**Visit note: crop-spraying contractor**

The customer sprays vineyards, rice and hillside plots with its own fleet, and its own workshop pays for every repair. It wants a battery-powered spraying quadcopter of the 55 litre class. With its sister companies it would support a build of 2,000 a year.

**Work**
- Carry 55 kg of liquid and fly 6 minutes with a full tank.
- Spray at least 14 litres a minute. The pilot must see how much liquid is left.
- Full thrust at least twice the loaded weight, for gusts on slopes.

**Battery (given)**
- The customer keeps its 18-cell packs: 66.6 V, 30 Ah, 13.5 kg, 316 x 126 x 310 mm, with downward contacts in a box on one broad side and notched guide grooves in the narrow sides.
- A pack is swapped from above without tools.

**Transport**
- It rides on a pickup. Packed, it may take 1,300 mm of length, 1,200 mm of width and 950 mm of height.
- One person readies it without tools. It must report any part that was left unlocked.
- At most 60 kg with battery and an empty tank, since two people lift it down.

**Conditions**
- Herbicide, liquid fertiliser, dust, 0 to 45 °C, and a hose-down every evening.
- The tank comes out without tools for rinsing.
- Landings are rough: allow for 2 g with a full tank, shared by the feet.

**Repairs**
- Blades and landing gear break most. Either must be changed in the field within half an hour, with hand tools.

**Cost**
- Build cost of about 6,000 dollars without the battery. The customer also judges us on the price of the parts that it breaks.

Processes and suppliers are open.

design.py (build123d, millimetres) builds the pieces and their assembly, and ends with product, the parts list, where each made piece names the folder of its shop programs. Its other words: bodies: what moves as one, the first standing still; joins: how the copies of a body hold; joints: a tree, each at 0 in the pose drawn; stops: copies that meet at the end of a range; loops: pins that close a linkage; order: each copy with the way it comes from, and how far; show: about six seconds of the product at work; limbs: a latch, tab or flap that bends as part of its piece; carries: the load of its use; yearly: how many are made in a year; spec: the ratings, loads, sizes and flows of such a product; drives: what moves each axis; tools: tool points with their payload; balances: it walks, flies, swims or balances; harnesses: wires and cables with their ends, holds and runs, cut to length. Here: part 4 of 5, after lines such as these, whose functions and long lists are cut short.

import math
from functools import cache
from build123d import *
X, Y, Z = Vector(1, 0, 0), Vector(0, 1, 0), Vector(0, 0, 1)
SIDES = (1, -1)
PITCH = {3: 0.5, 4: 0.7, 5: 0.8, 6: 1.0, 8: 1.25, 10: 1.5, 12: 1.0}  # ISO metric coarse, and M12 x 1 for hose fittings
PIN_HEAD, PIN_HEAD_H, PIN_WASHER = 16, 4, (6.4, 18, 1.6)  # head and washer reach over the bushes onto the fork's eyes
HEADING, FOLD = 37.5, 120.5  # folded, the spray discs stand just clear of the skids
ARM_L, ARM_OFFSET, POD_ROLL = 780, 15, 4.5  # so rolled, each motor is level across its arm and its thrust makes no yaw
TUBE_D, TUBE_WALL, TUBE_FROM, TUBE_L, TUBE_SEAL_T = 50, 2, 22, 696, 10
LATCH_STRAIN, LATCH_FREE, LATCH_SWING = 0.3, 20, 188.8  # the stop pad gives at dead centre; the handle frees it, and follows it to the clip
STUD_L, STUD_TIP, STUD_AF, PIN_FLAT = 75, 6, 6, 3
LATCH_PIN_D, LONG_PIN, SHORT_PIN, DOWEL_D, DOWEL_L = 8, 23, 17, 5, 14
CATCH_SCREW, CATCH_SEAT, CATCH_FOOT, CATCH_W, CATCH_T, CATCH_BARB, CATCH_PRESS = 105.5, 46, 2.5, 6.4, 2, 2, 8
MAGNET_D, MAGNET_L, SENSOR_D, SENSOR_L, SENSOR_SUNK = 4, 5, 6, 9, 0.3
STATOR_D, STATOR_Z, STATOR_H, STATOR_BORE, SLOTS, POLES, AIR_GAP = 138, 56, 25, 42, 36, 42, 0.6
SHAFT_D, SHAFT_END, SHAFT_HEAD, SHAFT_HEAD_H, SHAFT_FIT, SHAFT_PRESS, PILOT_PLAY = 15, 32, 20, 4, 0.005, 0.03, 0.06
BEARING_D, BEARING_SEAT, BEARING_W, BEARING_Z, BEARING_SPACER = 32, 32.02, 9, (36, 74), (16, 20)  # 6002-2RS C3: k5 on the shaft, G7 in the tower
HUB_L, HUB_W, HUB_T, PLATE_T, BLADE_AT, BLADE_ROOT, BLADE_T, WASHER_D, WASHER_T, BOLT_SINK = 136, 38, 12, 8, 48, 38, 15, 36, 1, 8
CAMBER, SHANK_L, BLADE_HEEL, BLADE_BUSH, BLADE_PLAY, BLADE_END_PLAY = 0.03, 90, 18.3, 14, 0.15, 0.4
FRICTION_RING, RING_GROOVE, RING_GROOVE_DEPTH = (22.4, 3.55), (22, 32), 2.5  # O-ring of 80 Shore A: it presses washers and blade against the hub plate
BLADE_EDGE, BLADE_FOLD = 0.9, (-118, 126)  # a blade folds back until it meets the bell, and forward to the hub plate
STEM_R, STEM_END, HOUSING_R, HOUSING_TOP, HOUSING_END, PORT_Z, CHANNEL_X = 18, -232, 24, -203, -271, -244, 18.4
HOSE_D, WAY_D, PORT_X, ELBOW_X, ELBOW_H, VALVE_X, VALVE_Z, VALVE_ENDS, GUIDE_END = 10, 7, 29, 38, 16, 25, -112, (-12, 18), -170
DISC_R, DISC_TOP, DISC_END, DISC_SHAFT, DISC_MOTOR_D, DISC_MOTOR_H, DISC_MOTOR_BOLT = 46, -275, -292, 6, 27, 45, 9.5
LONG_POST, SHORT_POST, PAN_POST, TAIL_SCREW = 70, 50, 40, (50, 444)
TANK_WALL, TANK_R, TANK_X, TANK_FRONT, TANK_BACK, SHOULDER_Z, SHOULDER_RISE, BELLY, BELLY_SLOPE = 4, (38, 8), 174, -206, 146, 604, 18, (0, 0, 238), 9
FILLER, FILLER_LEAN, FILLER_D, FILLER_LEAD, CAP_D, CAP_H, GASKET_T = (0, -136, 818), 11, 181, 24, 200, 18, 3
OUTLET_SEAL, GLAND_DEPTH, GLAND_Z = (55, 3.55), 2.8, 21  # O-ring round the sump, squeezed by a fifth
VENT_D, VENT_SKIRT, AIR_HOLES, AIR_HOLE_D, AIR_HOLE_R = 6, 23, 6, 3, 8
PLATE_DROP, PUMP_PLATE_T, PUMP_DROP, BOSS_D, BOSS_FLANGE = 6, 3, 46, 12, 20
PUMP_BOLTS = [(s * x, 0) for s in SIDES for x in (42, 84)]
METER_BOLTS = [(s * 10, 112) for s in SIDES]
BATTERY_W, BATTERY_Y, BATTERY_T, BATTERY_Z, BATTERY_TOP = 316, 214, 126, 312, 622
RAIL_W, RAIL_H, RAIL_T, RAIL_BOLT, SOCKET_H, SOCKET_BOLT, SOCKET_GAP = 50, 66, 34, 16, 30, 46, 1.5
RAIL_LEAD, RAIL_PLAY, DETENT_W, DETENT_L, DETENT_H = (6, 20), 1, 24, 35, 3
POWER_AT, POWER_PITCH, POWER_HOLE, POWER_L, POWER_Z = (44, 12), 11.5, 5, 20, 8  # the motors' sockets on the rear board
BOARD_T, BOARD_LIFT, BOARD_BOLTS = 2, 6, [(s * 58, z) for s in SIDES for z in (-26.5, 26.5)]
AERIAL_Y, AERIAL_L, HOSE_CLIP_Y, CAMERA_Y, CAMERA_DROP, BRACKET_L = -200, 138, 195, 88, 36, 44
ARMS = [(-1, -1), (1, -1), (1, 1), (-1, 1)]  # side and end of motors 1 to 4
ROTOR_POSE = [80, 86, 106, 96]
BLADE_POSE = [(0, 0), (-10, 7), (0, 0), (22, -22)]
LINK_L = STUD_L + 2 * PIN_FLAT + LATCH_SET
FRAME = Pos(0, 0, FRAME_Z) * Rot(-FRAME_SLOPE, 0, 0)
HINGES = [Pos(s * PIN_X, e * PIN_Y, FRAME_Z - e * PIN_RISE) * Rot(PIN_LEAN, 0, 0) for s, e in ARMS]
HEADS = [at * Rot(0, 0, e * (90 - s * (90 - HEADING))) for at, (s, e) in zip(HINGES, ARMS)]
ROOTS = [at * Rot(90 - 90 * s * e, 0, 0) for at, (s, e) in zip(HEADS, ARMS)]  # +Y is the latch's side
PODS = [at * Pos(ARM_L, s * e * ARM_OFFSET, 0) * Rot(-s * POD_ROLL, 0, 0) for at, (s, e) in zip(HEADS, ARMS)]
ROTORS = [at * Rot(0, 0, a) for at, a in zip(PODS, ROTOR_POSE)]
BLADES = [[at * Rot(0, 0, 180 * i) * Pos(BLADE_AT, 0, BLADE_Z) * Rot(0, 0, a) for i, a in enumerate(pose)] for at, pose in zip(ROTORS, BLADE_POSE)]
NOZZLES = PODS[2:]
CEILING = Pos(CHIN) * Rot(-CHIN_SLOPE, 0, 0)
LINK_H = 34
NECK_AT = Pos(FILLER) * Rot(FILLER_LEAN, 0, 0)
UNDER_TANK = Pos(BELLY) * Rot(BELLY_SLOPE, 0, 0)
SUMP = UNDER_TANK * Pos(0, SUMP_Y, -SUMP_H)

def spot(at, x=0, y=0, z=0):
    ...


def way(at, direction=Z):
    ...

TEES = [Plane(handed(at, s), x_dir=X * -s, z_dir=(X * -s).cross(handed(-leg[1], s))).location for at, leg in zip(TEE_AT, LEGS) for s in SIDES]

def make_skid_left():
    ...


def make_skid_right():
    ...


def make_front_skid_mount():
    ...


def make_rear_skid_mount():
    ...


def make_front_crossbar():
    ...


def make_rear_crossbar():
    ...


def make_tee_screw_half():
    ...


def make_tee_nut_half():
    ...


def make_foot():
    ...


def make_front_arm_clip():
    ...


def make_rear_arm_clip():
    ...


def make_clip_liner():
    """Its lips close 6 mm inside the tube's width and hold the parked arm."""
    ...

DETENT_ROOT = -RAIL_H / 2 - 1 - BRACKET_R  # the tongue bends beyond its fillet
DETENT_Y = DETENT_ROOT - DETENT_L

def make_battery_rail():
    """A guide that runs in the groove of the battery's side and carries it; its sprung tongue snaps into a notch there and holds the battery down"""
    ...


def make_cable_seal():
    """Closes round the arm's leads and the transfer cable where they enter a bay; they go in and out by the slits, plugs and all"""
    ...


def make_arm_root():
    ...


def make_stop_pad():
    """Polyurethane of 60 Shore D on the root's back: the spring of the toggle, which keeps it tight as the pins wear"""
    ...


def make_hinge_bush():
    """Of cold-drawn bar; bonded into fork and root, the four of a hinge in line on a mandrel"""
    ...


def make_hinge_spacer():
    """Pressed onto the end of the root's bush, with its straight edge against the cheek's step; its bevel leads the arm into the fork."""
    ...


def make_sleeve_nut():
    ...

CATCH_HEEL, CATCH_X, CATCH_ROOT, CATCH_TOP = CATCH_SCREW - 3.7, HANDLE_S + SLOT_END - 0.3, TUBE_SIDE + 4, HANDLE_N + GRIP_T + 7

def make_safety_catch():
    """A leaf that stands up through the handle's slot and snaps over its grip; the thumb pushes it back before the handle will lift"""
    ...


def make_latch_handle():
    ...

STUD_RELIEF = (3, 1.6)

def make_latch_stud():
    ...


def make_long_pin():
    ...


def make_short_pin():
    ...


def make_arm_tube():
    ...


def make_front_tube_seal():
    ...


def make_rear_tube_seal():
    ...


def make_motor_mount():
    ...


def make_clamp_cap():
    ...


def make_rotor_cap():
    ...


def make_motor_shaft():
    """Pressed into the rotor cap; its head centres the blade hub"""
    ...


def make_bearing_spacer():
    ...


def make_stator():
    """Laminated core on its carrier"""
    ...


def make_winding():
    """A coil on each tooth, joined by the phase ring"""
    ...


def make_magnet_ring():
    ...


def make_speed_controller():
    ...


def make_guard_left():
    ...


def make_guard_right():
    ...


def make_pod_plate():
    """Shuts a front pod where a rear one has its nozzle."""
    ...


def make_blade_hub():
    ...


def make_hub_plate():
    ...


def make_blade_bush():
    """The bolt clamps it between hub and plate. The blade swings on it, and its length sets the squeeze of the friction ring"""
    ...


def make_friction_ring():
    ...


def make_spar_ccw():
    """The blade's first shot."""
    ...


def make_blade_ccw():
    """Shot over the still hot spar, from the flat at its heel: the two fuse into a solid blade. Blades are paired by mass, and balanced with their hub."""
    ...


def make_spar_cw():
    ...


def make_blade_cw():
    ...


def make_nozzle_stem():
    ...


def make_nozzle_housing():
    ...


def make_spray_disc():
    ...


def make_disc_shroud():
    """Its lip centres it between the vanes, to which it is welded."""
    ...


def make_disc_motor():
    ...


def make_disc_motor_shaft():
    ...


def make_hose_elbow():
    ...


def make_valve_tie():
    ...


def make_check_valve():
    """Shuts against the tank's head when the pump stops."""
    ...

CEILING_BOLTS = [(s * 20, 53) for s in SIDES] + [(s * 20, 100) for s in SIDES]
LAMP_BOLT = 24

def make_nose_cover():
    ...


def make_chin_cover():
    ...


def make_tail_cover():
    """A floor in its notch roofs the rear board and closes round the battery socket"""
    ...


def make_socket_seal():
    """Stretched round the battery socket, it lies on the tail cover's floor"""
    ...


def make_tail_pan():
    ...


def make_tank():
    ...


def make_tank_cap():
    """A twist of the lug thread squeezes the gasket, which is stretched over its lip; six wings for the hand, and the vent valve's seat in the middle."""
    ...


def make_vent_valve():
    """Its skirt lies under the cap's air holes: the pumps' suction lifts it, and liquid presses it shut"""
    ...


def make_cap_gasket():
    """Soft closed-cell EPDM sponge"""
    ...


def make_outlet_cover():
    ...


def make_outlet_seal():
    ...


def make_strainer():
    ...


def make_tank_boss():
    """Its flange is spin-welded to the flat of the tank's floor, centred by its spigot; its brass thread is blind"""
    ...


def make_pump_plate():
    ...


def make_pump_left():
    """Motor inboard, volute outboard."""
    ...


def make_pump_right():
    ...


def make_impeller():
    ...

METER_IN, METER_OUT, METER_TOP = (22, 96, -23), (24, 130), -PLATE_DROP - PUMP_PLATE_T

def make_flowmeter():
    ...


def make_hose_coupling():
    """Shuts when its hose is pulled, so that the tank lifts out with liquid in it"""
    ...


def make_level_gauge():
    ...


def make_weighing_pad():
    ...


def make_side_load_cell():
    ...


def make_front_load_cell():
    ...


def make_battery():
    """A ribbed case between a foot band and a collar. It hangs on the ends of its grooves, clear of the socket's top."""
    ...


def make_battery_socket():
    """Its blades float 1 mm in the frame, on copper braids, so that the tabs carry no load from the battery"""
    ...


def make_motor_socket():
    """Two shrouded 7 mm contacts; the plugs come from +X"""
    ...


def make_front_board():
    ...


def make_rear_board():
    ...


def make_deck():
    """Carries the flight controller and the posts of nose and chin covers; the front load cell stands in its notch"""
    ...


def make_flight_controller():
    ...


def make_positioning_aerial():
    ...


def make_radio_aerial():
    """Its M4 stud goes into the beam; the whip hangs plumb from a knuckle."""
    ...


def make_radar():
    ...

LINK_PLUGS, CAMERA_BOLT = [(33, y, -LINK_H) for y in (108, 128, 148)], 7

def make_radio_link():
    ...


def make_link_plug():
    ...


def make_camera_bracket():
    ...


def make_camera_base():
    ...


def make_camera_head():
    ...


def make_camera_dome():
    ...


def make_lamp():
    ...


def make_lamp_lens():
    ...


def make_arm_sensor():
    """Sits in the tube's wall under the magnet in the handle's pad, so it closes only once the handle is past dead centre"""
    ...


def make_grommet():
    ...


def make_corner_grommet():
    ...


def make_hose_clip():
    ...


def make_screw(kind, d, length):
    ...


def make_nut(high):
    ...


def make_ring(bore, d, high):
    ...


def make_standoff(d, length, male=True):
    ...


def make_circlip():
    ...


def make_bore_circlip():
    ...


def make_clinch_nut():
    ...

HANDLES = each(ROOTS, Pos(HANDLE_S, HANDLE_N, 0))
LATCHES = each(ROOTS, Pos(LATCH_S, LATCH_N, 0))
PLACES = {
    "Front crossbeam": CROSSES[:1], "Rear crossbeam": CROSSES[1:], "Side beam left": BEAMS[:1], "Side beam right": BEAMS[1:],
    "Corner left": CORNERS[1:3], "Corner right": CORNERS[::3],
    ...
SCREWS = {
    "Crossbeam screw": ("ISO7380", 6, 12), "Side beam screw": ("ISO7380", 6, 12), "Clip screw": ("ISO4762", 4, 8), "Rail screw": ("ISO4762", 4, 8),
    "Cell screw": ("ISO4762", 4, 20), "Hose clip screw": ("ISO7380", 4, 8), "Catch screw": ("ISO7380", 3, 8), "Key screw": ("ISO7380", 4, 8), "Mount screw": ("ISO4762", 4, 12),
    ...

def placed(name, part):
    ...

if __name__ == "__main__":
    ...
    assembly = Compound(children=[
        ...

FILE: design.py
        *placed("Side beam screw", make_screw(*SCREWS["Side beam screw"])),  # Side beam screw
        *placed("Front arm clip", make_front_arm_clip()),  # Front arm clip
        *placed("Rear arm clip", make_rear_arm_clip()),  # Rear arm clip
        *placed("Clip liner", make_clip_liner()),  # Clip liner
        *placed("Clip screw", make_screw(*SCREWS["Clip screw"])),  # Clip screw
        *placed("Battery rail", make_battery_rail()),  # Battery rail
        *placed("Rail screw", make_screw(*SCREWS["Rail screw"])),  # Rail screw
        *placed("Weighing pad", make_weighing_pad()),  # Weighing pad
        *placed("Side load cell", make_side_load_cell()),  # Side load cell
        *placed("Front load cell", make_front_load_cell()),  # Front load cell

        *placed("Cell screw", make_screw(*SCREWS["Cell screw"])),  # Cell screw
        *placed("Cable seal", make_cable_seal()),  # Cable seal
        *placed("Grommet", make_grommet()),  # Grommet
        *placed("Hose clip", make_hose_clip()),  # Hose clip
        *placed("Hose clip screw", make_screw(*SCREWS["Hose clip screw"])),  # Hose clip screw
        *placed("Corner grommet", make_corner_grommet()),  # Corner grommet
        *placed("Arm sensor", make_arm_sensor()),  # Arm sensor
        *placed("Front skid mount", make_front_skid_mount()),  # Front skid mount
        *placed("Rear skid mount", make_rear_skid_mount()),  # Rear skid mount
        *placed("Mount screw", make_screw(*SCREWS["Mount screw"])),  # Mount screw
        *placed("Skid screw", make_screw(*SCREWS["Skid screw"])),  # Skid screw
        *placed("Skid left", make_skid_left()),  # Skid left
        *placed("Skid right", make_skid_right()),  # Skid right
        *placed("Foot", make_foot()),  # Foot
        *placed("Front crossbar", make_front_crossbar()),  # Front crossbar
        *placed("Rear crossbar", make_rear_crossbar()),  # Rear crossbar
        *placed("Tee screw half", make_tee_screw_half()),  # Tee screw half
        *placed("Tee nut half", make_tee_nut_half()),  # Tee nut half
        *placed("Tee bolt", make_screw(*SCREWS["Tee bolt"])),  # Tee bolt
        *placed("Tee nut", make_nut(3.2)),  # Tee nut
        *placed("Tee screw", make_screw(*SCREWS["Tee screw"])),  # Tee screw
        *placed("Arm root", make_arm_root()),  # Arm root
        *placed("Arm tube", make_arm_tube()),  # Arm tube
        *placed("Tube screw", make_screw(*SCREWS["Tube screw"])),  # Tube screw
        *placed("Front tube seal", make_front_tube_seal()),  # Front tube seal
        *placed("Rear tube seal", make_rear_tube_seal()),  # Rear tube seal
        *placed("Arm magnet", make_ring(0, MAGNET_D, MAGNET_L)),  # Arm magnet
        *placed("Hinge spacer", make_hinge_spacer()),  # Hinge spacer
        *placed("Hinge bush", make_hinge_bush()),  # Hinge bush
        *placed("Stop pad", make_stop_pad()),  # Stop pad
        *placed("Sleeve nut", make_sleeve_nut()),  # Sleeve nut
        *placed("Pivot washer", make_ring(*PIN_WASHER)),  # Pivot washer
        *placed("Pivot screw", make_screw(*SCREWS["Pivot screw"])),  # Pivot screw
        *placed("Latch handle", make_latch_handle()),  # Latch handle
        *placed("Handle dowel", make_ring(0, DOWEL_D, DOWEL_L)),  # Handle dowel
        *placed("Long pin", make_long_pin()),  # Long pin
        *placed("Short pin", make_short_pin()),  # Short pin
        *placed("Latch stud", make_latch_stud()),  # Latch stud
        *placed("Stud screw", make_screw(*SCREWS["Stud screw"])),  # Stud screw
        *placed("Safety catch", make_safety_catch()),  # Safety catch
        *placed("Catch screw", make_screw(*SCREWS["Catch screw"])),  # Catch screw
        *placed("Motor mount", make_motor_mount()),  # Motor mount
        *placed("Clamp cap", make_clamp_cap()),  # Clamp cap
        *placed("Clamp screw", make_screw(*SCREWS["Clamp screw"])),  # Clamp screw
        *placed("Key screw", make_screw(*SCREWS["Key screw"])),  # Key screw
        *placed("Bearing outer ring", make_ring(20.8, BEARING_D, BEARING_W)),  # Bearing outer ring
        *placed("Bearing inner ring", make_ring(SHAFT_D, 20.4, BEARING_W)),  # Bearing inner ring
        *placed("Bearing spacer", make_bearing_spacer()),  # Bearing spacer
        *placed("Circlip", make_circlip()),  # Circlip
        *placed("Bore circlip", make_bore_circlip()),  # Bore circlip
        *placed("Stator", make_stator()),  # Stator
        *placed("Winding", make_winding()),  # Winding
        *placed("Stator screw", make_screw(*SCREWS["Stator screw"])),  # Stator screw
        *placed("Rotor cap", make_rotor_cap()),  # Rotor cap
        *placed("Magnet ring", make_magnet_ring()),  # Magnet ring
        *placed("Motor shaft", make_motor_shaft()),  # Motor shaft
        *placed("Speed controller", make_speed_controller()),  # Speed controller
        *placed("Controller screw", make_screw(*SCREWS["Controller screw"])),  # Controller screw
        *placed("Guard left", make_guard_left()),  # Guard left
        *placed("Guard right", make_guard_right()),  # Guard right
        *placed("Keel screw", make_screw(*SCREWS["Keel screw"])),  # Keel screw
        *placed("Guard screw", make_screw(*SCREWS["Guard screw"])),  # Guard screw
        *placed("Pod plate", make_pod_plate()),  # Pod plate
        *placed("Plate screw", make_screw(*SCREWS["Plate screw"])),  # Plate screw
        *placed("Blade hub", make_blade_hub()),  # Blade hub
        *placed("Hub plate", make_hub_plate()),  # Hub plate
        *placed("Hub screw", make_screw(*SCREWS["Hub screw"])),  # Hub screw
        *placed("Blade bolt", make_screw(*SCREWS["Blade bolt"])),  # Blade bolt
        *placed("Blade washer", make_ring(BLADE_BUSH + 0.2, WASHER_D, WASHER_T)),  # Blade washer
        *placed("Friction ring", make_friction_ring()),  # Friction ring
        *placed("Blade bush", make_blade_bush()),  # Blade bush
        *placed("Blade CCW", make_blade_ccw()),  # Blade CCW
        *placed("Blade CW", make_blade_cw()),  # Blade CW
        *placed("Spar CCW", make_spar_ccw()),  # Spar CCW
        *placed("Spar CW", make_spar_cw()),  # Spar CW
        *placed("Nozzle stem", make_nozzle_stem()),  # Nozzle stem
        *placed("Stem screw", make_screw(*SCREWS["Stem screw"])),  # Stem screw
        *placed("Nozzle housing", make_nozzle_housing()),  # Nozzle housing
        *placed("Housing screw", make_screw(*SCREWS["Housing screw"])),  # Housing screw
        *placed("Hose elbow", make_hose_elbow()),  # Hose elbow
        *placed("Check valve", make_check_valve()),  # Check valve
        *placed("Valve tie", make_valve_tie()),  # Valve tie
        *placed("Disc motor", make_disc_motor()),  # Disc motor
        *placed("Disc motor shaft", make_disc_motor_shaft()),  # Disc motor shaft
        *placed("Disc motor screw", make_screw(*SCREWS["Disc motor screw"])),  # Disc motor screw
        *placed("Spray disc", make_spray_disc()),  # Spray disc
        *placed("Disc shroud", make_disc_shroud()),  # Disc shroud
        *placed("Disc screw", make_screw(*SCREWS["Disc screw"])),  # Disc screw
        *placed("Tank", make_tank()),  # Tank
        *placed("Tank cap", make_tank_cap()),  # Tank cap
        *placed("Cap gasket", make_cap_gasket()),  # Cap gasket
        *placed("Outlet cover", make_outlet_cover()),  # Outlet cover
        *placed("Strainer", make_strainer()),  # Strainer
        *placed("Vent valve", make_vent_valve()),  # Vent valve
        *placed("Outlet seal", make_outlet_seal()),  # Outlet seal
        *placed("Tank boss", make_tank_boss()),  # Tank boss
        *placed("Pump plate", make_pump_plate()),  # Pump plate
        *placed("Boss screw", make_screw(*SCREWS["Boss screw"])),  # Boss screw
        *placed("Outlet screw", make_screw(*SCREWS["Outlet screw"])),  # Outlet screw
        *placed("Pump left", make_pump_left()),  # Pump left
        *placed("Pump right", make_pump_right()),  # Pump right
        *placed("Impeller", make_impeller()),  # Impeller
        *placed("Flowmeter", make_flowmeter()),  # Flowmeter
        *placed("Hose coupling", make_hose_coupling()),  # Hose coupling
        *placed("Pump screw", make_screw(*SCREWS["Pump screw"])),  # Pump screw
        *placed("Level gauge", make_level_gauge()),  # Level gauge
        *placed("Battery", make_battery()),  # Battery
        *placed("Battery socket", make_battery_socket()),  # Battery socket
        *placed("Socket screw", make_screw(*SCREWS["Socket screw"])),  # Socket screw
        *placed("Socket seal", make_socket_seal()),  # Socket seal
        *placed("Motor socket", make_motor_socket()),  # Motor socket
        *placed("Front board", make_front_board()),  # Front board
        *placed("Rear board", make_rear_board()),  # Rear board
        *placed("Board post", make_standoff(3, BOARD_LIFT)),  # Board post
        *placed("Board screw", make_screw(*SCREWS["Board screw"])),  # Board screw
        *placed("Deck", make_deck()),  # Deck
        *placed("Clinch nut", make_clinch_nut()),  # Clinch nut
        *placed("Flight controller", make_flight_controller()),  # Flight controller
        *placed("Deck screw", make_screw(*SCREWS["Deck screw"])),  # Deck screw
        *placed("Radio aerial", make_radio_aerial()),  # Radio aerial
        *placed("Positioning aerial", make_positioning_aerial()),  # Positioning aerial
        *placed("Radar", make_radar()),  # Radar
        *placed("Radio link", make_radio_link()),  # Radio link
        *placed("Link plug", make_link_plug()),  # Link plug
        *placed("Ceiling screw", make_screw(*SCREWS["Ceiling screw"])),  # Ceiling screw
        *placed("Camera bracket", make_camera_bracket()),  # Camera bracket
        *placed("Bracket screw", make_screw(*SCREWS["Bracket screw"])),  # Bracket screw
        *placed("Camera bolt", make_screw(*SCREWS["Camera bolt"])),  # Camera bolt
        *placed("Camera nut", make_nut(5)),  # Camera nut
        *placed("Camera base", make_camera_base()),  # Camera base
        *placed("Camera head", make_camera_head()),  # Camera head
        *placed("Camera dome", make_camera_dome()),  # Camera dome
        *placed("Lamp", make_lamp()),  # Lamp
        *placed("Lamp lens", make_lamp_lens()),  # Lamp lens
        *placed("Lamp screw", make_screw(*SCREWS["Lamp screw"])),  # Lamp screw
        *placed("Nose cover", make_nose_cover()),  # Nose cover
        *placed("Chin cover", make_chin_cover()),  # Chin cover
        *placed("Tail cover", make_tail_cover()),  # Tail cover
        *placed("Tail pan", make_tail_pan()),  # Tail pan
        *placed("Long post", make_standoff(4, LONG_POST)),  # Long post
        *placed("Short post", make_standoff(4, SHORT_POST)),  # Short post
        *placed("Pan post", make_standoff(4, PAN_POST)),  # Pan post
        *placed("Chin post", make_standoff(4, SHORT_POST, False)),  # Chin post
        *placed("Tail screw", make_screw(*SCREWS["Tail screw"])),  # Tail screw
        *placed("Cover screw", make_screw(*SCREWS["Cover screw"])),  # Cover screw
        *placed("Chin screw", make_screw(*SCREWS["Chin screw"])),  # Chin screw
        *placed("Pan screw", make_screw(*SCREWS["Pan screw"])),  # Pan screw
    ])


# ---- The product ----
def copies(*pieces, of=None):
    """The copies of these pieces; of=(k, n) takes the k-th of n equal shares."""
    k, n = of or (0, 1)
    return [f"{piece}-{i + 1}" for piece in pieces for i in range(len(PLACES[piece])) if i * n // len(PLACES[piece]) == k]


def place_of(copy):
    piece, number = copy.rsplit("-", 1)
    return PLACES[piece][int(number) - 1]


def xyz(v):
    return [round(c, 5) for c in v]


def put(names, come=None, travel=60, **more):
    return [{"put": names, **({"from": xyz(come), "travel": travel} if come is not None else {}), **more}]


def drive(*pieces, of=None, travel=None):
    """Steps for screws and the like, which come along their own Z."""
    steps = []
    for piece in pieces:
        ways = {}
        for copy in copies(piece, of=of):
            ways.setdefault(tuple(xyz(way(place_of(copy)))), []).append(copy)
        steps += [step for come, names in ways.items() for step in put(names, come, travel or SCREWS[piece][2] + 2)]
    return steps


def group(name, steps, come, travel):
    return [{"group": name, "steps": steps}, *put(["@" + name], come, travel)]


def hinge(name, on, moves, at, axis=Z, **more):
    return {"name": name, "type": "hinge", "on": on, "moves": moves, "at": xyz(at.position), "axis": xyz(way(at, axis)), **more}


def limb(name, copy, box, root, axis, angle):
    return {"name": name, "of": copy, "box": box, "at": xyz(spot(place_of(copy), *root)), "axis": xyz(way(place_of(copy), axis)), "range": [0, angle]}


BLACK, PAINT, ANODISED, BLUE, STEEL = "#1b1b1e plastic", "#1d1d21 paint", "#1d1d21 anodised", "#72bfea paint", "stainless steel"
MADE = {
    ("aluminium 6061-T6", ANODISED): ["Front crossbeam", "Rear crossbeam", "Side beam left", "Side beam right"],
    ("aluminium 6061-T6", PAINT): ["Skid left", "Skid right", "Front crossbar", "Rear crossbar"],
    ("aluminium 6061-T6", "aluminium"): ["Bearing spacer"],
    ("aluminium 7075-T6", ANODISED): ["Blade hub", "Hub plate"],
    ("aluminium 5052-H32", ANODISED): ["Pod plate", "Pump plate", "Deck"],
    ("aluminium A380", PAINT): ["Corner left", "Corner right", "Front skid mount", "Rear skid mount", "Arm root", "Latch handle", "Motor mount", "Clamp cap", "Rotor cap"],
    ("aluminium A380", "#232326 paint"): ["Nozzle housing"],
    ("stainless steel 420", STEEL): ["Sleeve nut", "Latch stud", "Long pin", "Short pin", "Motor shaft"],
    ("stainless steel 303", STEEL): ["Hinge bush", "Blade bush"],
    ("PA6-GF30", BLACK): ["Front arm clip", "Rear arm clip", "Battery rail", "Tee screw half", "Tee nut half", "Guard left", "Guard right", "Nozzle stem", "Camera bracket"],
    ("PA6-GF30", "#2c2726 plastic"): ["Blade CCW", "Blade CW", "Spar CCW", "Spar CW"],
    ("PBT-GF30", BLACK): ["Spray disc", "Disc shroud"],
    ("PC-ABS", BLUE): ["Nose cover", "Chin cover", "Tail cover", "Tail pan"],
    ("HDPE", "#ecdfc8 plastic"): ["Tank"],
    ("PP", BLACK): ["Tank cap"],
    ("PP", "#cfc4b2 plastic"): ["Outlet cover"],
    ("rubber EPDM", "black rubber"): ["Foot", "Clip liner", "Cable seal", "Front tube seal", "Rear tube seal", "Socket seal"],
    ("TPU", "black rubber"): ["Stop pad"],
    ("foam", "black rubber"): ["Cap gasket"],
    ("acetal (POM)", BLACK): ["Hinge spacer", "Safety catch"],
    ("FR4", "green plastic"): ["Front board", "Rear board"]}


def thread(d, at, along, length, male=False, pitch=None):
    return {"male": male, "d": d, "pitch": pitch or PITCH[d], "from": xyz(Vector(at)), "to": xyz(Vector(at) + along * length)}


def unit(name, grams, finish=BLACK, material="PA6-GF30", threads=()):
    return {"bought": name, "grams": grams, "finish": finish, "material": material, **({"threads": list(threads)} if threads else {})}


def standoff(d, length, male=True):
    name = f"male-female hexagon standoff M{d} x {length} + {2 * d}" if male else f"female-female hexagon standoff M{d} x {length}"
    foot = thread(d, (0, 0, 0), -Z, 2 * d, True) if male else thread(d, (0, 0, 0), Z, 10)
    return unit(f"{name}, stainless", round(d * length / 13, 1), STEEL, "stainless steel 303", [foot, thread(d, (0, 0, length), -Z, min(length - 1, 10))])


MOTOR = "frameless brushless outrunner motor 13825, 36 slots 42 poles, 45 rpm/V, 69 V, 2700 W continuous at the shaft"
DISC_MOTOR = "sealed brushless atomiser motor with driver, 44-80 V, 500 W peak"
PUMP = "brushless motor with impeller pump head and driver, 44-80 V 30 W, 8 l/min"
GIMBAL = "gimbal camera 1080p with tilt servo motor, 12 V 3 W"
CELL = "bar load cell 50 kg with swivel pad"
ALLOY = "aluminium 6061-T6"
pieces = {name: {"folder": name.lower().replace(" ", "_"), "material": material, "finish": finish} for (material, finish), names in MADE.items() for name in names}
pieces |= {name: {"bought": f"{kind} {'M' * (kind != 'TAPPING')}{d}x{length}", "finish": STEEL} for name, (kind, d, length) in SCREWS.items()}
pieces |= {
    "Tee nut": {"bought": "ISO4032 M4", "finish": STEEL}, "Camera nut": {"bought": "ISO10511 M4", "finish": STEEL},
    "Pivot washer": unit("large washer ISO7093 M6, 18 x 1.6, stainless", 2.8, STEEL, "stainless steel 304"),
    "Handle dowel": {"bought": f"ISO2338 {DOWEL_D}x{DOWEL_L}", "finish": STEEL},
    "Bearing inner ring": {"bought": "BEARING 6002"}, "Bearing outer ring": {"bought": "BEARING 6002"}, "Arm magnet": {"bought": f"MAGNET {MAGNET_D}x{MAGNET_L}"},
    "Circlip": {**unit("shaft circlip DIN 471 15 x 1", 0.7, "blackened steel", "spring steel"), "flexible": True},
    "Bore circlip": {**unit("bore circlip DIN 472 32 x 1.2", 2.3, "blackened steel", "spring steel"), "flexible": True},
    "Clinch nut": {"bought": "CLINCH M3", "finish": STEEL}, "Outlet seal": {"bought": f"ORING {OUTLET_SEAL[0]}x{OUTLET_SEAL[1]}", "material": "rubber FKM"},
    "Blade washer": unit("glass-filled PTFE washer 14.2 x 36 x 1", 2, BLACK, "PTFE"),
    "Friction ring": {"bought": f"ORING {FRICTION_RING[0]}x{FRICTION_RING[1]}", "material": "rubber FKM"},
    # The tubes come rolled, cut and drilled from a composites shop
    "Arm tube": unit(f"carbon fibre tube {TUBE_D} x {TUBE_WALL} x {TUBE_L}, roll-wrapped", 325, "#242124 plastic", "carbon fibre"),
    "Stator": unit(MOTOR, 900, "steel", "electrical steel M270-35A"), "Winding": unit(MOTOR, 430, "copper", "copper"),
    "Magnet ring": unit(MOTOR, 520, PAINT, "mild steel S235"),
    "Speed controller": unit("potted brushless speed controller 25-80 V, 70 A, 200 A peak, PWM and CAN", 330, PAINT, ALLOY),
    "Disc motor": unit(DISC_MOTOR, 150, "aluminium", ALLOY, [thread(3, (0, s * DISC_MOTOR_BOLT, HOUSING_END + 3), Z, 7) for s in SIDES]),
    "Disc motor shaft": unit(DISC_MOTOR, 5, STEEL, "stainless steel 316", [thread(3, (0, 0, DISC_END + 8), Z, 8)]),
    "Hose elbow": unit("banjo push-in fitting M12 x 1 with sealing ring, for 10 mm hose", 18, threads=[thread(12, (0, 0, 0), -X, 6, True)]),
    "Check valve": unit("in-line anti-drip check valve for 10 x 8 hose, opens at 0.15 bar", 5, "white plastic", "PP"),
    "Valve tie": {**unit("nylon cable tie 200 x 3.6", 0.7, BLACK, "PA6"), "flexible": True},
    "Vent valve": unit(f"snap-in umbrella vent valve {VENT_SKIRT} mm, for a {VENT_D} mm hole, opens at 5 mbar", 1, "black rubber", "rubber EPDM"),
    "Hose coupling": unit("self-sealing elbow quick coupling M12 x 1 with sealing ring, for 10 mm hose", 9, material="PP", threads=[thread(12, (0, 0, 0), -Z, 7, True)]),
    **{f"Pump {hand}": unit(PUMP, 620, threads=[thread(4, (s * x, y, PUMP_DROP + METER_TOP), -Z, 8) for x, y in PUMP_BOLTS[:2]]) for hand, s in (("left", 1), ("right", -1))},
    "Impeller": unit(PUMP, 60),
    "Flowmeter": unit("two-channel electromagnetic flowmeter, 44-80 V 1 W, CAN", 180, threads=[thread(4, (x, y, METER_TOP), -Z, 9) for x, y in METER_BOLTS]
                      + [thread(12, (s * METER_OUT[0], METER_OUT[1], METER_TOP), -Z, 9) for s in SIDES]),
    "Level gauge": unit("optical liquid level sensor M10 with sealing ring, 5 V", 4, threads=[thread(10, (0, 0, 0), -Z, 9, True)]),
    "Strainer": unit("strainer disc 56 mm, 50 mesh, with rubber rim", 6, STEEL, "rubber EPDM"),
    "Tank boss": unit("spin-weld boss with blind M4 insert", 3, "#ecdfc8 plastic", "HDPE", [thread(4, (0, 0, -PLATE_DROP), Z, 10)]),
    "Battery": unit("lithium battery 18S 66.6 V 30 Ah with protection board, fuse, switch and thermistor", 13500, "#4a4140 paint", ALLOY),
    "Battery socket": unit("floating blade battery connector, 300 A continuous, with copper tabs and a lead from its data pins", 190),
    "Motor socket": unit("two-pole board socket for 7 mm bullet plugs, 150 A", 18),
    "Flight controller": unit("flight controller with RTK receiver, 12-80 V 5 W", 160, PAINT, ALLOY),
    "Positioning aerial": unit("helical GNSS antenna", 20), "Radio aerial": unit("whip antenna 2.4 GHz on M4 stud", 22, threads=[thread(4, (0, 0, 0), Z, 6, True)]),
    "Radar": unit("obstacle radar sensor 12 V 2 W, CAN", 120, "#23242e plastic", threads=[thread(3, (x, y, 0), -Z, 8) for x, y in CEILING_BOLTS[:2]]),
    "Radio link": unit("radio and video link receiver 12 V 6 W", 190, PAINT, ALLOY,
                       [thread(3, (x, y, 0), -Z, 8) for x, y in CEILING_BOLTS[2:]] + [thread(3, (s * CAMERA_BOLT, CAMERA_Y, -LINK_H), Z, 8) for s in SIDES]
                       + [thread(8, at, Z, 7, pitch=1) for at in LINK_PLUGS]),
    "Link plug": unit("M8 circular plug, moulded", 6, threads=[thread(8, (0, 0, 0), Z, 6, True, 1)]),
    "Camera base": unit(GIMBAL, 50), "Camera head": unit(GIMBAL, 30, "#4b4340 plastic"), "Camera dome": unit(GIMBAL, 12, "clear", "PC"),
    "Lamp": unit("twin LED lamp 12 V 5 W", 35, PAINT, ALLOY, [thread(3, (0, s * LAMP_BOLT, 0), Z, 7) for s in SIDES]),
    "Lamp lens": unit("LED collimator lens 18 mm", 1, "white plastic", "PC"),
    **{name: unit(CELL, 70, PAINT, ALLOY) for name in ("Side load cell", "Front load cell")}, "Weighing pad": unit(CELL, 6),
    "Arm sensor": unit(f"potted magnetic reed sensor {SENSOR_D} x {SENSOR_L}, end-sensing", 1),
    "Grommet": unit("split rubber grommet for a 16 mm hole", 1.4, "black rubber", "rubber EPDM"),
    "Corner grommet": unit("rubber grommet 18 x 13 for a 4.5 mm panel", 1.1, "black rubber", "rubber EPDM"),
    "Hose clip": unit("nylon P-clip 10 mm, M4", 1, BLACK, "PA6"),
    "Board post": standoff(3, BOARD_LIFT), "Long post": standoff(4, LONG_POST), "Short post": standoff(4, SHORT_POST), "Pan post": standoff(4, PAN_POST),
    "Chin post": standoff(4, SHORT_POST, False)}
pieces["Latch stud"]["threads"] = [thread(4, (0, 0, -STUD_TIP), Z, STUD_TIP - STUD_RELIEF[1], True)]
pieces["Long pin"]["threads"] = [thread(4, (PIN_FLAT, 0, 0), -X, 7)]

CORNER_COPIES = ["Corner right-1", "Corner left-1", "Corner left-2", "Corner right-2"]
SEAL_COPIES = [copies(f"{end} tube seal", of=(k, 2)) for end in ("Front", "Rear") for k in (0, 1)]
SPIN = [1, -1, 1, -1]
STOWED = 14  # folded blades point this far outward of their arm
stowed = {}
for k, (s, e) in enumerate(ARMS):
    stowed |= {f"rotor {k + 1}": SPIN[k] * (90 - s * e * STOWED - ROTOR_POSE[k]), f"blade {k + 1}a": 90 - BLADE_POSE[k][0], f"blade {k + 1}b": -90 - BLADE_POSE[k][1]}
# Every screw in metal without a lock nut has thread locker, and the handle's dowels have retaining compound; joins leaves both out
# The stud screws and the blade bolts are of class A4-80; the pods' clamp screws are tightened to 3 N m
bodies, joints, limbs, loops, stops, drives, joins = {"frame": []}, [], [], [], [], [], []
order = put(["Front crossbeam-1"]) + put(["Corner left-1"], X) + put(["Corner right-1"], -X) + drive("Crossbeam screw", of=(0, 2))
order += put(copies("Side beam left", "Side beam right"), way(FRAME, Y))
order += group("rear frame", put(["Rear crossbeam-1"]) + put(["Corner left-2"], X) + put(["Corner right-2"], -X) + drive("Crossbeam screw", of=(1, 2)), way(FRAME, Y), 60)
order += drive("Side beam screw") + [step for copy in copies("Corner grommet") for step in put([copy], way(place_of(copy), -Z), 10)]
for k, s in enumerate(SIDES):
    side = (k, 2)
    order += put(copies("Front arm clip", "Rear arm clip", of=side), X * s) + put([f"Clip liner-{k + 1}", f"Clip liner-{k + 3}"], X * s) + put(copies("Battery rail", of=side), X * -s)
    skid_copy = copies("Skid left", "Skid right")[k]
    steps = put([skid_copy]) + [step for foot in copies("Foot", of=side) for step in put([foot], along=skid_copy)]
    steps += drive("Front skid mount", "Rear skid mount", of=side, travel=50)
    order += group(f"skid {k + 1}", steps, way(HINGES[0], -Z), 40)
    joins += [[foot, skid_copy, "press"] for foot in copies("Foot", of=side)]
    joins += [[f"Clip liner-{k + 1}", f"Front arm clip-{k + 1}", "glue"], [f"Clip liner-{k + 3}", f"Rear arm clip-{k + 1}", "glue"]]
order += [step for screw in copies("Mount screw") for step in put([screw], way(place_of(screw)))]
order += drive("Skid screw", "Clip screw") + drive("Rail screw", travel=40)
for end, bar in enumerate(copies("Front crossbar", "Rear crossbar")):
    out, (a, b) = way(TEES[2 * end]), (2 * end + 1, 2 * end + 2)
    order += put([f"Tee nut half-{a}", f"Tee screw half-{b}"], -out) + put([bar], out) + put([f"Tee screw half-{a}", f"Tee nut half-{b}"], out)
order += drive("Tee nut", travel=10) + drive("Tee bolt", "Tee screw")
order += group("deck", put(["Deck-1"]) + drive("Clinch nut", travel=5), Z, 60)
order += [step for pair in zip(copies("Side load cell", "Front load cell"), copies("Weighing pad")) for step in put(list(pair), Z)]
order += put(copies("Radio aerial"), way(FRAME, -Z)) + drive("Hose clip", "Board post", "Front board", "Flight controller", travel=20)
order += group("power board", put(["Rear board-1"]) + drive("Motor socket", travel=20) + put(["Battery socket-1"], Z), Y, 40) + drive("Cell screw", "Hose clip screw", "Board screw", "Deck screw", "Socket screw")
order += drive("Long post", "Short post", "Pan post", travel=10) + put(copies("Chin post"), -Z, 10)
order += put(copies("Cable seal", of=(0, 2)), -Y, 20) + put(copies("Cable seal", of=(1, 2)), Y, 20)

for k, (s, e) in enumerate(ARMS):
    n, mine, root, pod, rotor = k + 1, (k, 4), ROOTS[k], PODS[k], ROTORS[k]
    own = lambda *names: copies(*names, of=mine)
    blades, spars = (copies(f"{name} {'CCW' if SPIN[k] > 0 else 'CW'}", of=(k // 2, 2)) for name in ("Blade", "Spar"))
    corner, up = CORNER_COPIES[k], way(pod)
    inner, outer, bushes = own("Bearing inner ring"), own("Bearing outer ring"), own("Hinge bush")
    bodies[f"arm {n}"] = SEAL_COPIES[k] + own("Arm root", "Arm tube", "Tube screw", "Arm sensor", "Hinge spacer", "Motor mount", "Clamp cap", "Clamp screw", "Bearing outer ring",
                                              "Bore circlip", "Stator", "Winding", "Stator screw", "Speed controller", "Controller screw", "Guard left", "Guard right", "Keel screw", "Guard screw")
    bodies[f"arm {n}"] += bushes[:2] + own("Stop pad", "Safety catch", "Catch screw", "Key screw")
    bodies[f"handle {n}"] = own("Latch handle", "Handle dowel", "Arm magnet")
    bodies[f"link {n}"] = own("Long pin", "Short pin", "Latch stud", "Stud screw")
    bodies[f"rotor {n}"] = own("Rotor cap", "Magnet ring", "Motor shaft", "Bearing inner ring", "Bearing spacer", "Circlip", "Blade hub", "Hub plate", "Hub screw", "Blade bolt", "Blade washer", "Friction ring", "Blade bush")
    limbs.append(limb(f"catch {n}", f"Safety catch-{n}", [[CATCH_X - CATCH_T - 1, CATCH_ROOT + 1.5, -CATCH_W], [CATCH_X + 4, CATCH_TOP + 1, CATCH_W]],
                      (CATCH_X - CATCH_T / 2, CATCH_ROOT + 1.5), Z, CATCH_PRESS))
    freed = {**stowed, f"catch {n}": CATCH_PRESS}
    # Arm and handle are linked: open, the handle past dead centre and under its catch holds both; folded, the parking clip does
    joints += [hinge(f"fold {n}", "frame", f"arm {n}", root, -Z, range=[-LATCH_STRAIN, FOLD], after={**freed, f"latch {n}": LATCH_FREE}, holds_by=own("Latch handle", "Arm tube")),
               hinge(f"latch {n}", f"arm {n}", f"handle {n}", HANDLES[k], range=[0, LATCH_SWING], after=freed, holds_by=own("Safety catch", "Latch handle")),
               hinge(f"link {n}", "frame", f"link {n}", LATCHES[k]),
               hinge(f"rotor {n}", f"arm {n}", f"rotor {n}", pod * Pos(0, 0, STATOR_Z), Z * SPIN[k])]
    loops.append({"between": [f"link {n}", f"handle {n}"], "at": xyz(spot(LATCHES[k], LINK_L)), "axis": xyz(way(root))})
    stops += [{"joint": f"fold {n}", "at": 0, "between": [f"Stop pad-{n}", corner]}, {"joint": f"latch {n}", "at": 0, "between": own("Latch handle", "Arm tube")}]
    drives.append({"joint": f"rotor {n}", "by": own("Stator", "Magnet ring"), "rated": 15, "peak": 34, "speed": 15600})
    for blade, spar, letter, at, pose, washer in zip(blades, spars, "ab", BLADES[k], BLADE_POSE[k], own("Blade washer")):
        bodies[f"blade {n}{letter}"] = [blade, spar]
        joins.append([blade, spar, "overmould"])
        joints.append(hinge(f"blade {n}{letter}", f"rotor {n}", f"blade {n}{letter}", at, range=sorted(SPIN[k] * a - pose for a in BLADE_FOLD), holds_by=[washer, blade]))
    joins += [[f"Cable seal-{n}", copies("Front crossbeam", "Rear crossbeam")[e > 0], "glue"], [*own("Arm tube", "Arm root"), "glue"], [*own("Arm magnet", "Latch handle"), "glue"],
              [corner, copies("Front crossbeam", "Rear crossbeam")[e > 0], "glue"], [corner, copies("Side beam left", "Side beam right")[s < 0], "glue"], [*own("Arm sensor", "Arm tube"), "glue"],
              *[[c, f"Arm root-{n}", "glue"] for c in bushes[:2]], *[[c, corner, "glue"] for c in bushes[2:]], *[[*pair, "press"] for pair in zip(own("Hinge spacer"), bushes)],
              [*own("Stop pad", "Arm root"), "glue"], [*own("Motor mount", "Arm tube"), "clamp"], [*own("Clamp cap", "Arm tube"), "clamp"], [*own("Magnet ring", "Rotor cap"), "glue"], [*own("Motor shaft", "Rotor cap"), "press"],
              *[[seal, f"Arm tube-{n}", "press"] for seal in SEAL_COPIES[k]], *[[dowel, f"Latch handle-{n}", "press"] for dowel in own("Handle dowel")],
              *[[c, f"Motor mount-{n}", "glue"] for c in outer], *[[c, f"Motor shaft-{n}", "press"] for c in inner]]

    pushed_on = lambda names: [step for copy in names for step in put([copy], way(place_of(copy)), 20)]
    order += pushed_on(bushes[2:])
    motor = put(own("Motor mount")) + put([inner[1], outer[1]], -up, 90) + put(own("Bearing spacer"), -up, 90) + put([inner[0], outer[0]], -up, 60)
    motor += put(own("Bore circlip"), -up, 40) + put(own("Stator", "Winding"), up) + drive("Stator screw", of=mine) + put(own("Speed controller"), up) + drive("Controller screw", of=mine)
    motor += group(f"bell {n}", put(own("Rotor cap")) + put(own("Motor shaft"), up, 80) + put(own("Magnet ring"), -up), up, 70) + put(own("Circlip"), -up, 40)
    arm = put(own("Arm tube")) + put(SEAL_COPIES[k][:1], way(root, -X)) + put(SEAL_COPIES[k][1:], way(root, X)) + put(own("Arm root"), way(root, -X), 100)
    arm += drive("Tube screw", of=mine) + pushed_on(own("Arm sensor") + bushes[:2] + own("Hinge spacer")) + put(own("Stop pad"), way(root, -X), 20)
    arm += group(f"motor {n}", motor, up, 40) + put(own("Clamp cap"), -up) + drive("Key screw", "Clamp screw", of=mine)
    order += group(f"arm {n}", arm, way(root, X), 60) + drive("Sleeve nut", of=mine, travel=85) + drive("Pivot washer", of=mine, travel=10) + drive("Pivot screw", of=mine)
    order += put(own("Long pin"), way(HEADS[k])) + put(own("Latch stud"), way(root, X), 10)
    order += group(f"handle {n}", put(own("Latch handle")) + put(own("Short pin"), way(root), 25) + pushed_on(own("Arm magnet")), way(root, Y), 30)
    order += drive("Handle dowel", of=mine, travel=20) + put(own("Stud screw"), path=[xyz(way(root, X) * 14), xyz(way(root, Y) * 20)])
    order += put(own("Safety catch"), way(root, Y), 40) + drive("Catch screw", of=mine, travel=30)

for k, s in enumerate(SIDES):
    n, side, pod = k + 1, (k, 2), NOZZLES[k]
    own = lambda *names: copies(*names, of=side)
    bodies[f"arm {n}"] += own("Pod plate", "Plate screw")
    bodies[f"arm {n + 2}"] += own("Nozzle stem", "Stem screw", "Nozzle housing", "Housing screw", "Hose elbow", "Check valve", "Valve tie", "Disc motor", "Disc motor screw")
    bodies[f"disc {n}"], bodies[f"impeller {n}"] = own("Disc motor shaft", "Spray disc", "Disc shroud", "Disc screw"), own("Impeller")
    joints += [hinge(f"disc {n}", f"arm {n + 2}", f"disc {n}", pod * Pos(0, 0, HOUSING_END + 7), -Z), hinge(f"pump {n}", "tank", f"impeller {n}", PLACES["Impeller"][k])]
    drives += [{"joint": f"disc {n}", "by": own("Disc motor", "Disc motor shaft"), "rated": 0.1, "peak": 0.33, "speed": 84000},
               {"joint": f"pump {n}", "by": [copies("Pump left", "Pump right")[k], f"Impeller-{n}"], "rated": 0.048, "peak": 0.1, "speed": 36000}]
    joins += [[*own("Disc shroud", "Spray disc"), "weld"], *[[*own("Valve tie", tied), "tie"] for tied in ("Check valve", "Nozzle stem")],
              [f"Positioning aerial-{n}", "Nose cover-1", "glue"], *[[lens, f"Lamp-{n}", "glue"] for lens in own("Lamp lens")]]
    head = put(own("Nozzle housing")) + put(own("Disc motor", "Disc motor shaft"), way(pod), 90) + drive("Disc motor screw", of=side) + put(own("Hose elbow"), way(pod, X), 10)
    head += group(f"disc {n}", put(own("Spray disc")) + put(own("Disc shroud"), way(pod), 20), way(pod, -Z), 20) + drive("Disc screw", of=side)
    order += put(own("Nozzle stem"), way(pod, -Z), 20) + drive("Stem screw", of=side) + group(f"nozzle {n}", head, way(pod, -Z), 40) + drive("Housing screw", of=side)
    order += put(own("Check valve"), way(pod, X), 20) + put(own("Valve tie"), in_place="tied")
    order += put(own("Pod plate"), way(PODS[k], -Z), 10) + drive("Plate screw", of=side)

chin = put(["Chin cover-1"]) + put(["Grommet-1"], way(CEILING, -Z), 10) + put(copies("Radar", "Radio link"), way(CEILING, -Z)) + drive("Ceiling screw") + drive("Lamp", "Lamp lens", travel=10)
chin += put(copies("Link plug"), way(CEILING, -Z), 10) + drive("Lamp screw") + put(["Camera bracket-1"], way(CEILING, -Z)) + drive("Bracket screw")
chin += put(copies("Camera base", "Camera head", "Camera dome"), -Z, 30) + drive("Camera bolt") + drive("Camera nut", travel=8)
order += group("chin", chin, -Y, 150) + drive("Chin screw")
pumps = put(["Pump plate-1"]) + [step for names in (["Pump left-1", "Impeller-1"], ["Pump right-1", "Impeller-2"], ["Flowmeter-1"]) for step in put(names, way(UNDER_TANK, -Z))]
tank = put(["Tank-1"]) + put(copies("Tank boss"), way(UNDER_TANK, -Z), 20)
tank += group("outlet", put(["Outlet cover-1"]) + drive("Strainer", "Outlet seal", travel=40), way(SUMP, -Z), 40) + drive("Outlet screw") + drive("Level gauge", travel=15)
tank += group("pumps", pumps + drive("Pump screw") + drive("Hose coupling", travel=10), way(UNDER_TANK, -Z), 40) + drive("Boss screw")
tank += [{"group": "cap", "steps": put(["Tank cap-1"]) + put(copies("Cap gasket", "Vent valve"), way(NECK_AT, -Z), 30)}, *put(["@cap"], way(NECK_AT), 16, lead=FILLER_LEAD, at=list(FILLER))]
order += group("hood", put(["Nose cover-1"]) + put(copies("Positioning aerial"), -Z, 100), Z, 200)
order += put(["Tail pan-1"], path=[[0, 0, -45], [0, 200, 0]]) + drive("Pan screw") + put(["Grommet-2"], -Z, 10)
order += put(["Tail cover-1"], Z, 160) + drive("Cover screw") + drive("Tail screw", travel=90) + put(["Socket seal-1"], Z)
order += group("tank", tank, Z, 560)
for k, pod in enumerate(PODS):
    mine = (k, 4)
    own = lambda *names: copies(*names, of=mine)
    order += put(own("Guard right"), way(pod, -Y), 90) + put(own("Guard left"), way(pod, Y), 90) + drive("Keel screw", "Guard screw", of=mine)
    propeller = put(own("Blade hub")) + put(own("Blade bush", "Friction ring"), way(pod), 10) + put(own("Blade washer")[:2], way(pod), 20)
    for name in (f"blade {k + 1}a", f"blade {k + 1}b"):
        blade, spar = bodies[name]
        propeller += group(name, put([spar]) + put([blade], way(pod), 30), way(pod), 30)
    propeller += put(own("Blade washer")[2:], way(pod), 10) + put(own("Hub plate"), way(pod), 10) + drive("Blade bolt", of=mine)
    order += group(f"propeller {k + 1}", propeller, way(pod), 40) + drive("Hub screw", of=mine)
order += put(["Battery-1"], Z, 480)

bodies["tank"] = copies("Tank", "Hose coupling", "Outlet cover", "Strainer", "Outlet seal", "Tank boss", "Pump plate", "Boss screw", "Outlet screw", "Pump left", "Pump right",
                        "Flowmeter", "Pump screw", "Level gauge")
# The tank lifts straight out once its two hoses and its cable are unplugged
joints.insert(0, {"name": "tank", "type": "slide", "on": "frame", "moves": "tank", "at": [0, 0, SHOULDER_Z], "axis": [0, 0, 1], "range": [0, 560], "loose": True})
bodies |= {"camera": ["Camera head-1"], "battery": ["Battery-1"], "cap": copies("Tank cap", "Cap gasket", "Vent valve")}
DETENT_BEND = 5
limbs += [limb(f"detent {n}", f"Battery rail-{n}", [[-DETENT_W, DETENT_Y - 9, RAIL_T - 4], [DETENT_W, DETENT_ROOT, RAIL_T + DETENT_H + 1]],
               (0, DETENT_ROOT, RAIL_T - 1.5), X, DETENT_BEND) for n in (1, 2)]
joints += [hinge("camera tilt", "frame", "camera", PLACES["Camera head"][0], X, range=[0, 90]),
           hinge("cap", "tank", "cap", NECK_AT, type="screw", pitch=FILLER_LEAD, range=[0, 220], comes_out=True, holds_by=["Cap gasket-1", "Tank-1"]),
           {"name": "battery", "type": "slide", "on": "frame", "moves": "battery", "at": [0, BATTERY_Y, BATTERY_Z], "axis": [0, 0, 1], "range": [0, 480], "loose": True,
            "after": {f"detent {n}": DETENT_BEND for n in (1, 2)}, "holds_by": ["Battery rail-1", "Battery-1"]}]
drives.append({"joint": "camera tilt", "by": ["Camera base-1", "Camera head-1"], "rated": 0.03, "peak": 0.06, "speed": 60})
joins += [[boss, "Tank-1", "weld"] for boss in copies("Tank boss")]
joins += [["Strainer-1", "Outlet cover-1", "press"], ["Outlet seal-1", "Outlet cover-1", "press"], ["Cap gasket-1", "Tank cap-1", "press"], ["Socket seal-1", "Battery socket-1", "press"]]
joins += [[socket, "Rear board-1", "solder"] for socket in copies("Battery socket", "Motor socket")]

# ---- Wiring ----
VOLTS, MOTOR_AMPS, PHASE_AMPS, DISC_AMPS = 66.6, 45, 58, 2.5
MOTOR_CAN, CAN, POWER, VIDEO = ["CAN1H", "CAN1L"], ["CAN2H", "CAN2L"], ["GND", "VBAT"], ["ETH_TX+", "ETH_TX-", "ETH_RX+", "ETH_RX-"]
SIGNALS, BRIDGE, PACK = [[*MOTOR_CAN, "GND", f"PWM{k + 1}"] for k in range(4)], ["+5V", "GND", "CELL+", "CELL-"], [*CAN, "GND"]
TRUNK = ["VAVI", "GND", *MOTOR_CAN, *CAN, "PWM3", "PWM4", "ARM3", "ARM4", *BRIDGE]
# Sockets of one series and pin count have one pin-out: motor signals take JST XH 4, load cells the finer JST PH 4
REAR_PORTS = {  # family, nets from pin 1 on, place on the board
    "J6": ("JST XH", SIGNALS[2], -54, -36), "J7": ("JST XH", SIGNALS[3], 54, -36), "J8": ("JST PH", ["ARM3", "GND"], -54, -47), "J9": ("JST PH", ["ARM4", "GND"], 54, -47),
    "J10": ("Mini-Fit", ["VNOZ1", "GND", *CAN], -34, -30), "J11": ("Mini-Fit", ["VNOZ2", "GND", *CAN], 34, -30),
    "J12": ("Micro-Fit", ["VPAY", "GND", *CAN], 15, -31), "J13": ("Micro-Fit", TRUNK, -9, -31), "J14": ("JST PH", BRIDGE, -32, -47), "J15": ("JST PH", BRIDGE, 32, -47),
    "J16": ("JST PH", PACK, 0, -48)}
FRONT_PORTS = {
    "J1": ("Micro-Fit", TRUNK, 15, -16), "J2": ("JST XH", SIGNALS[0], -55, 10), "J3": ("JST XH", SIGNALS[1], 55, 10),
    "J4": ("JST PH", ["ARM1", "GND"], -55, -1), "J5": ("JST PH", ["ARM2", "GND"], 55, -1),
    "J6": ("JST XH", ["LAMP+12V", "GND"], -55, -12), "J7": ("JST XH", ["LAMP+12V", "GND"], 55, -12),
    "J8": ("Micro-Fit", ["+12V", "GND", *CAN, "TX", "RX"], 39, -16), "J9": ("JST PH", BRIDGE, -34, -17),
    "J10": ("Micro-Fit", ["VAVI", "GND", *MOTOR_CAN, *CAN, "TX", "RX", "LAMP", "GND", "PWM1", "PWM2", "PWM3", "PWM4", "ARM1", "ARM2", "ARM3", "ARM4", "SCK", "DOUT"], 0, 4)}
COLOURS = {"GND": "black", "CAN1H": "orange", "CAN1L": "brown", "CAN2H": "yellow", "CAN2L": "green", "CELL+": "green", "CELL-": "white", "TX": "blue", "RX": "grey",
           **dict(zip(VIDEO, ("orange", "yellow", "green", "brown")))}


def colour(net):
    return COLOURS.get(net, "red" if "V" in net else "white")


def tip(on, by, at, point, out, row=None, **more):
    return {"on": on, "by": by, "at": xyz(spot(at, *point)), "out": xyz(way(at, out)), **({"row": xyz(way(at, row))} if row is not None else {}), **more}


def port(board, ref, **more):
    return {"board": f"{board} board-1", "ref": ref, "keyed": "by lead length and label", **more}


def bullets(at, out, row, **more):
    """A pair of insulated 7 mm bullet plugs, male on one pole and female on the other."""
    return {"by": "bullet", "at": xyz(at), "out": xyz(out), "row": xyz(row), "pitch": POWER_PITCH, "amps": 150, "mm2": 10, **more}


def motor_plug(n):
    """Positive is uppermost."""
    at = PLACES["Motor socket"][n - 1]
    return bullets(spot(at, POWER_L / 2, 0, POWER_Z), way(at, X), Z, on=f"Motor socket-{n}")


def held(at, point, along, **by):
    return {**by, "at": xyz(spot(at, *point)), "along": xyz(way(at, along))}


def led(at, *points, side=1):
    return [xyz(spot(at, side * x, y, z)) for x, y, z in points]


def singles(a, b, nets, size, amps, first=(1, 1)):
    return [[net, f"{a}.{first[0] + i}", f"{b}.{first[1] + i}", f"{size} silicone {colour(net)}", amps] for i, net in enumerate(nets)]


def cable(a, b, nets, mm2=0.14, amps=0.05, first=(1, 1), kind="screened cable"):
    return {"kind": f"{len(nets)}x{mm2} {kind}", "from": a, "to": b,
            "cores": [[net, str(first[0] + i), str(first[1] + i), colour(net), amps] for i, net in enumerate(nets)]}


def harness(name, after, ends, runs, holds=None, wires=(), cables=()):
    """In a run, ... stands for the next of the harness's free lengths."""
    lengths = iter(FREE_LENGTHS.get(name) or FREE_LENGTHS[name[:-2]])
    fill = lambda via: [next(lengths) if step is ... else step for step in via]
    runs = [{**run, "via": fill(run["via"])} if isinstance(run, dict) else fill(run) for run in runs]
    harnesses.append({"name": name, "after": after, "ends": ends, "holds": holds or {}, "runs": runs, "wires": list(wires), "cables": list(cables)})


def lead(name, after, a, b, what, points=(), holds=None):
    """A harness of one cable or hose; a hold's name among the points starts a new free length."""
    via = [step for point in ["a", *points] for step in ([point, ...] if isinstance(point, str) else [point])]
    harness(name, after, {"a": a, "b": b}, [[*via, "b"]], holds, cables=[{**what, "from": "a", "to": "b"}])


REAR_ARM = (190, 858, 310, 66, 185, 100, 270, 200, 212, 934, 330)
HOSE_WAVES = [(x, ARM_OFFSET + 16 * (-1) ** i, 0) for i, x in enumerate((580, 490, 400, 310))]  # the slack that the fold draws on lies in waves in the tube
FREE_LENGTHS = {"Arm": (190, 850, 293, 145, 140, 95), "Arm 3": REAR_ARM, "Arm 4": REAR_ARM, "Phases": (82,), "Nozzle hose": (106,), "Transfer": (66, 732, 145, 160, 150),
                "Cell": (65, 160, 190), "Cell 3": (185,), "Lamp": (140,), "Radio aerial": (220,), "Positioning aerial": (180,), "Suction": (122,), "Delivery": (115,),
                "Pump": (145,), "Level gauge": (115,), "Payload": (180, 300), "Controller": (180,), "Camera": (150,), "Radar": (145,), "Link": (240,), "Battery data": (120,)}
HOSE, COAX = {"kind": "white PU hose", "d": HOSE_D}, {"kind": "coax", "d": 2}
SUCTION, DELIVERY = ({"kind": "black PU hose", "d": d} for d in (12, HOSE_D))

# Rails: VBAT 66.6 V, 180 A in hover, from the battery through its own fuse and switch; pulling the battery or disarming by radio stops all drives.
#   Fused on the rear board: VNOZ1 and VNOZ2 10 A, VPAY 3 A, VAVI 2 A. Made on the front board: +12V 1 A, LAMP+12V 1 A, +5V 0.1 A.
# Rotors: a speed controller in each pod, on VBAT (Arm n; the front ones through Transfer n), three phases to the winding (Phases n).
#   Each has a throttle line of its own, PWMn; CAN1 serves the four controllers alone, for their reports and as the spare throttle.
#   A motor draws 45 A in hover and 165 A for 3 seconds at full thrust, which warms its AWG10 silicone leads by 15 K.
# CAN2 serves all else: discs, flowmeter, battery (Battery data) and radio link. Both buses run at 250 kbit/s, which allows their 1.3 m stubs.
# Spray discs: driver in the motor, on VNOZ (Arm 3, Arm 4). Pumps and level gauge: the flowmeter's hub, on VPAY (Payload).
# Latch sensors: inputs ARM1 to ARM4 of the flight controller (Arm n, Controller). Load cells: in parallel on the front board's amplifier (Cell n).
# Camera (serial for its tilt, Ethernet for its video) and radar: the radio link's ports, on +12V (Link). Lamps: LAMP+12V, which the flight controller switches.
harnesses = []
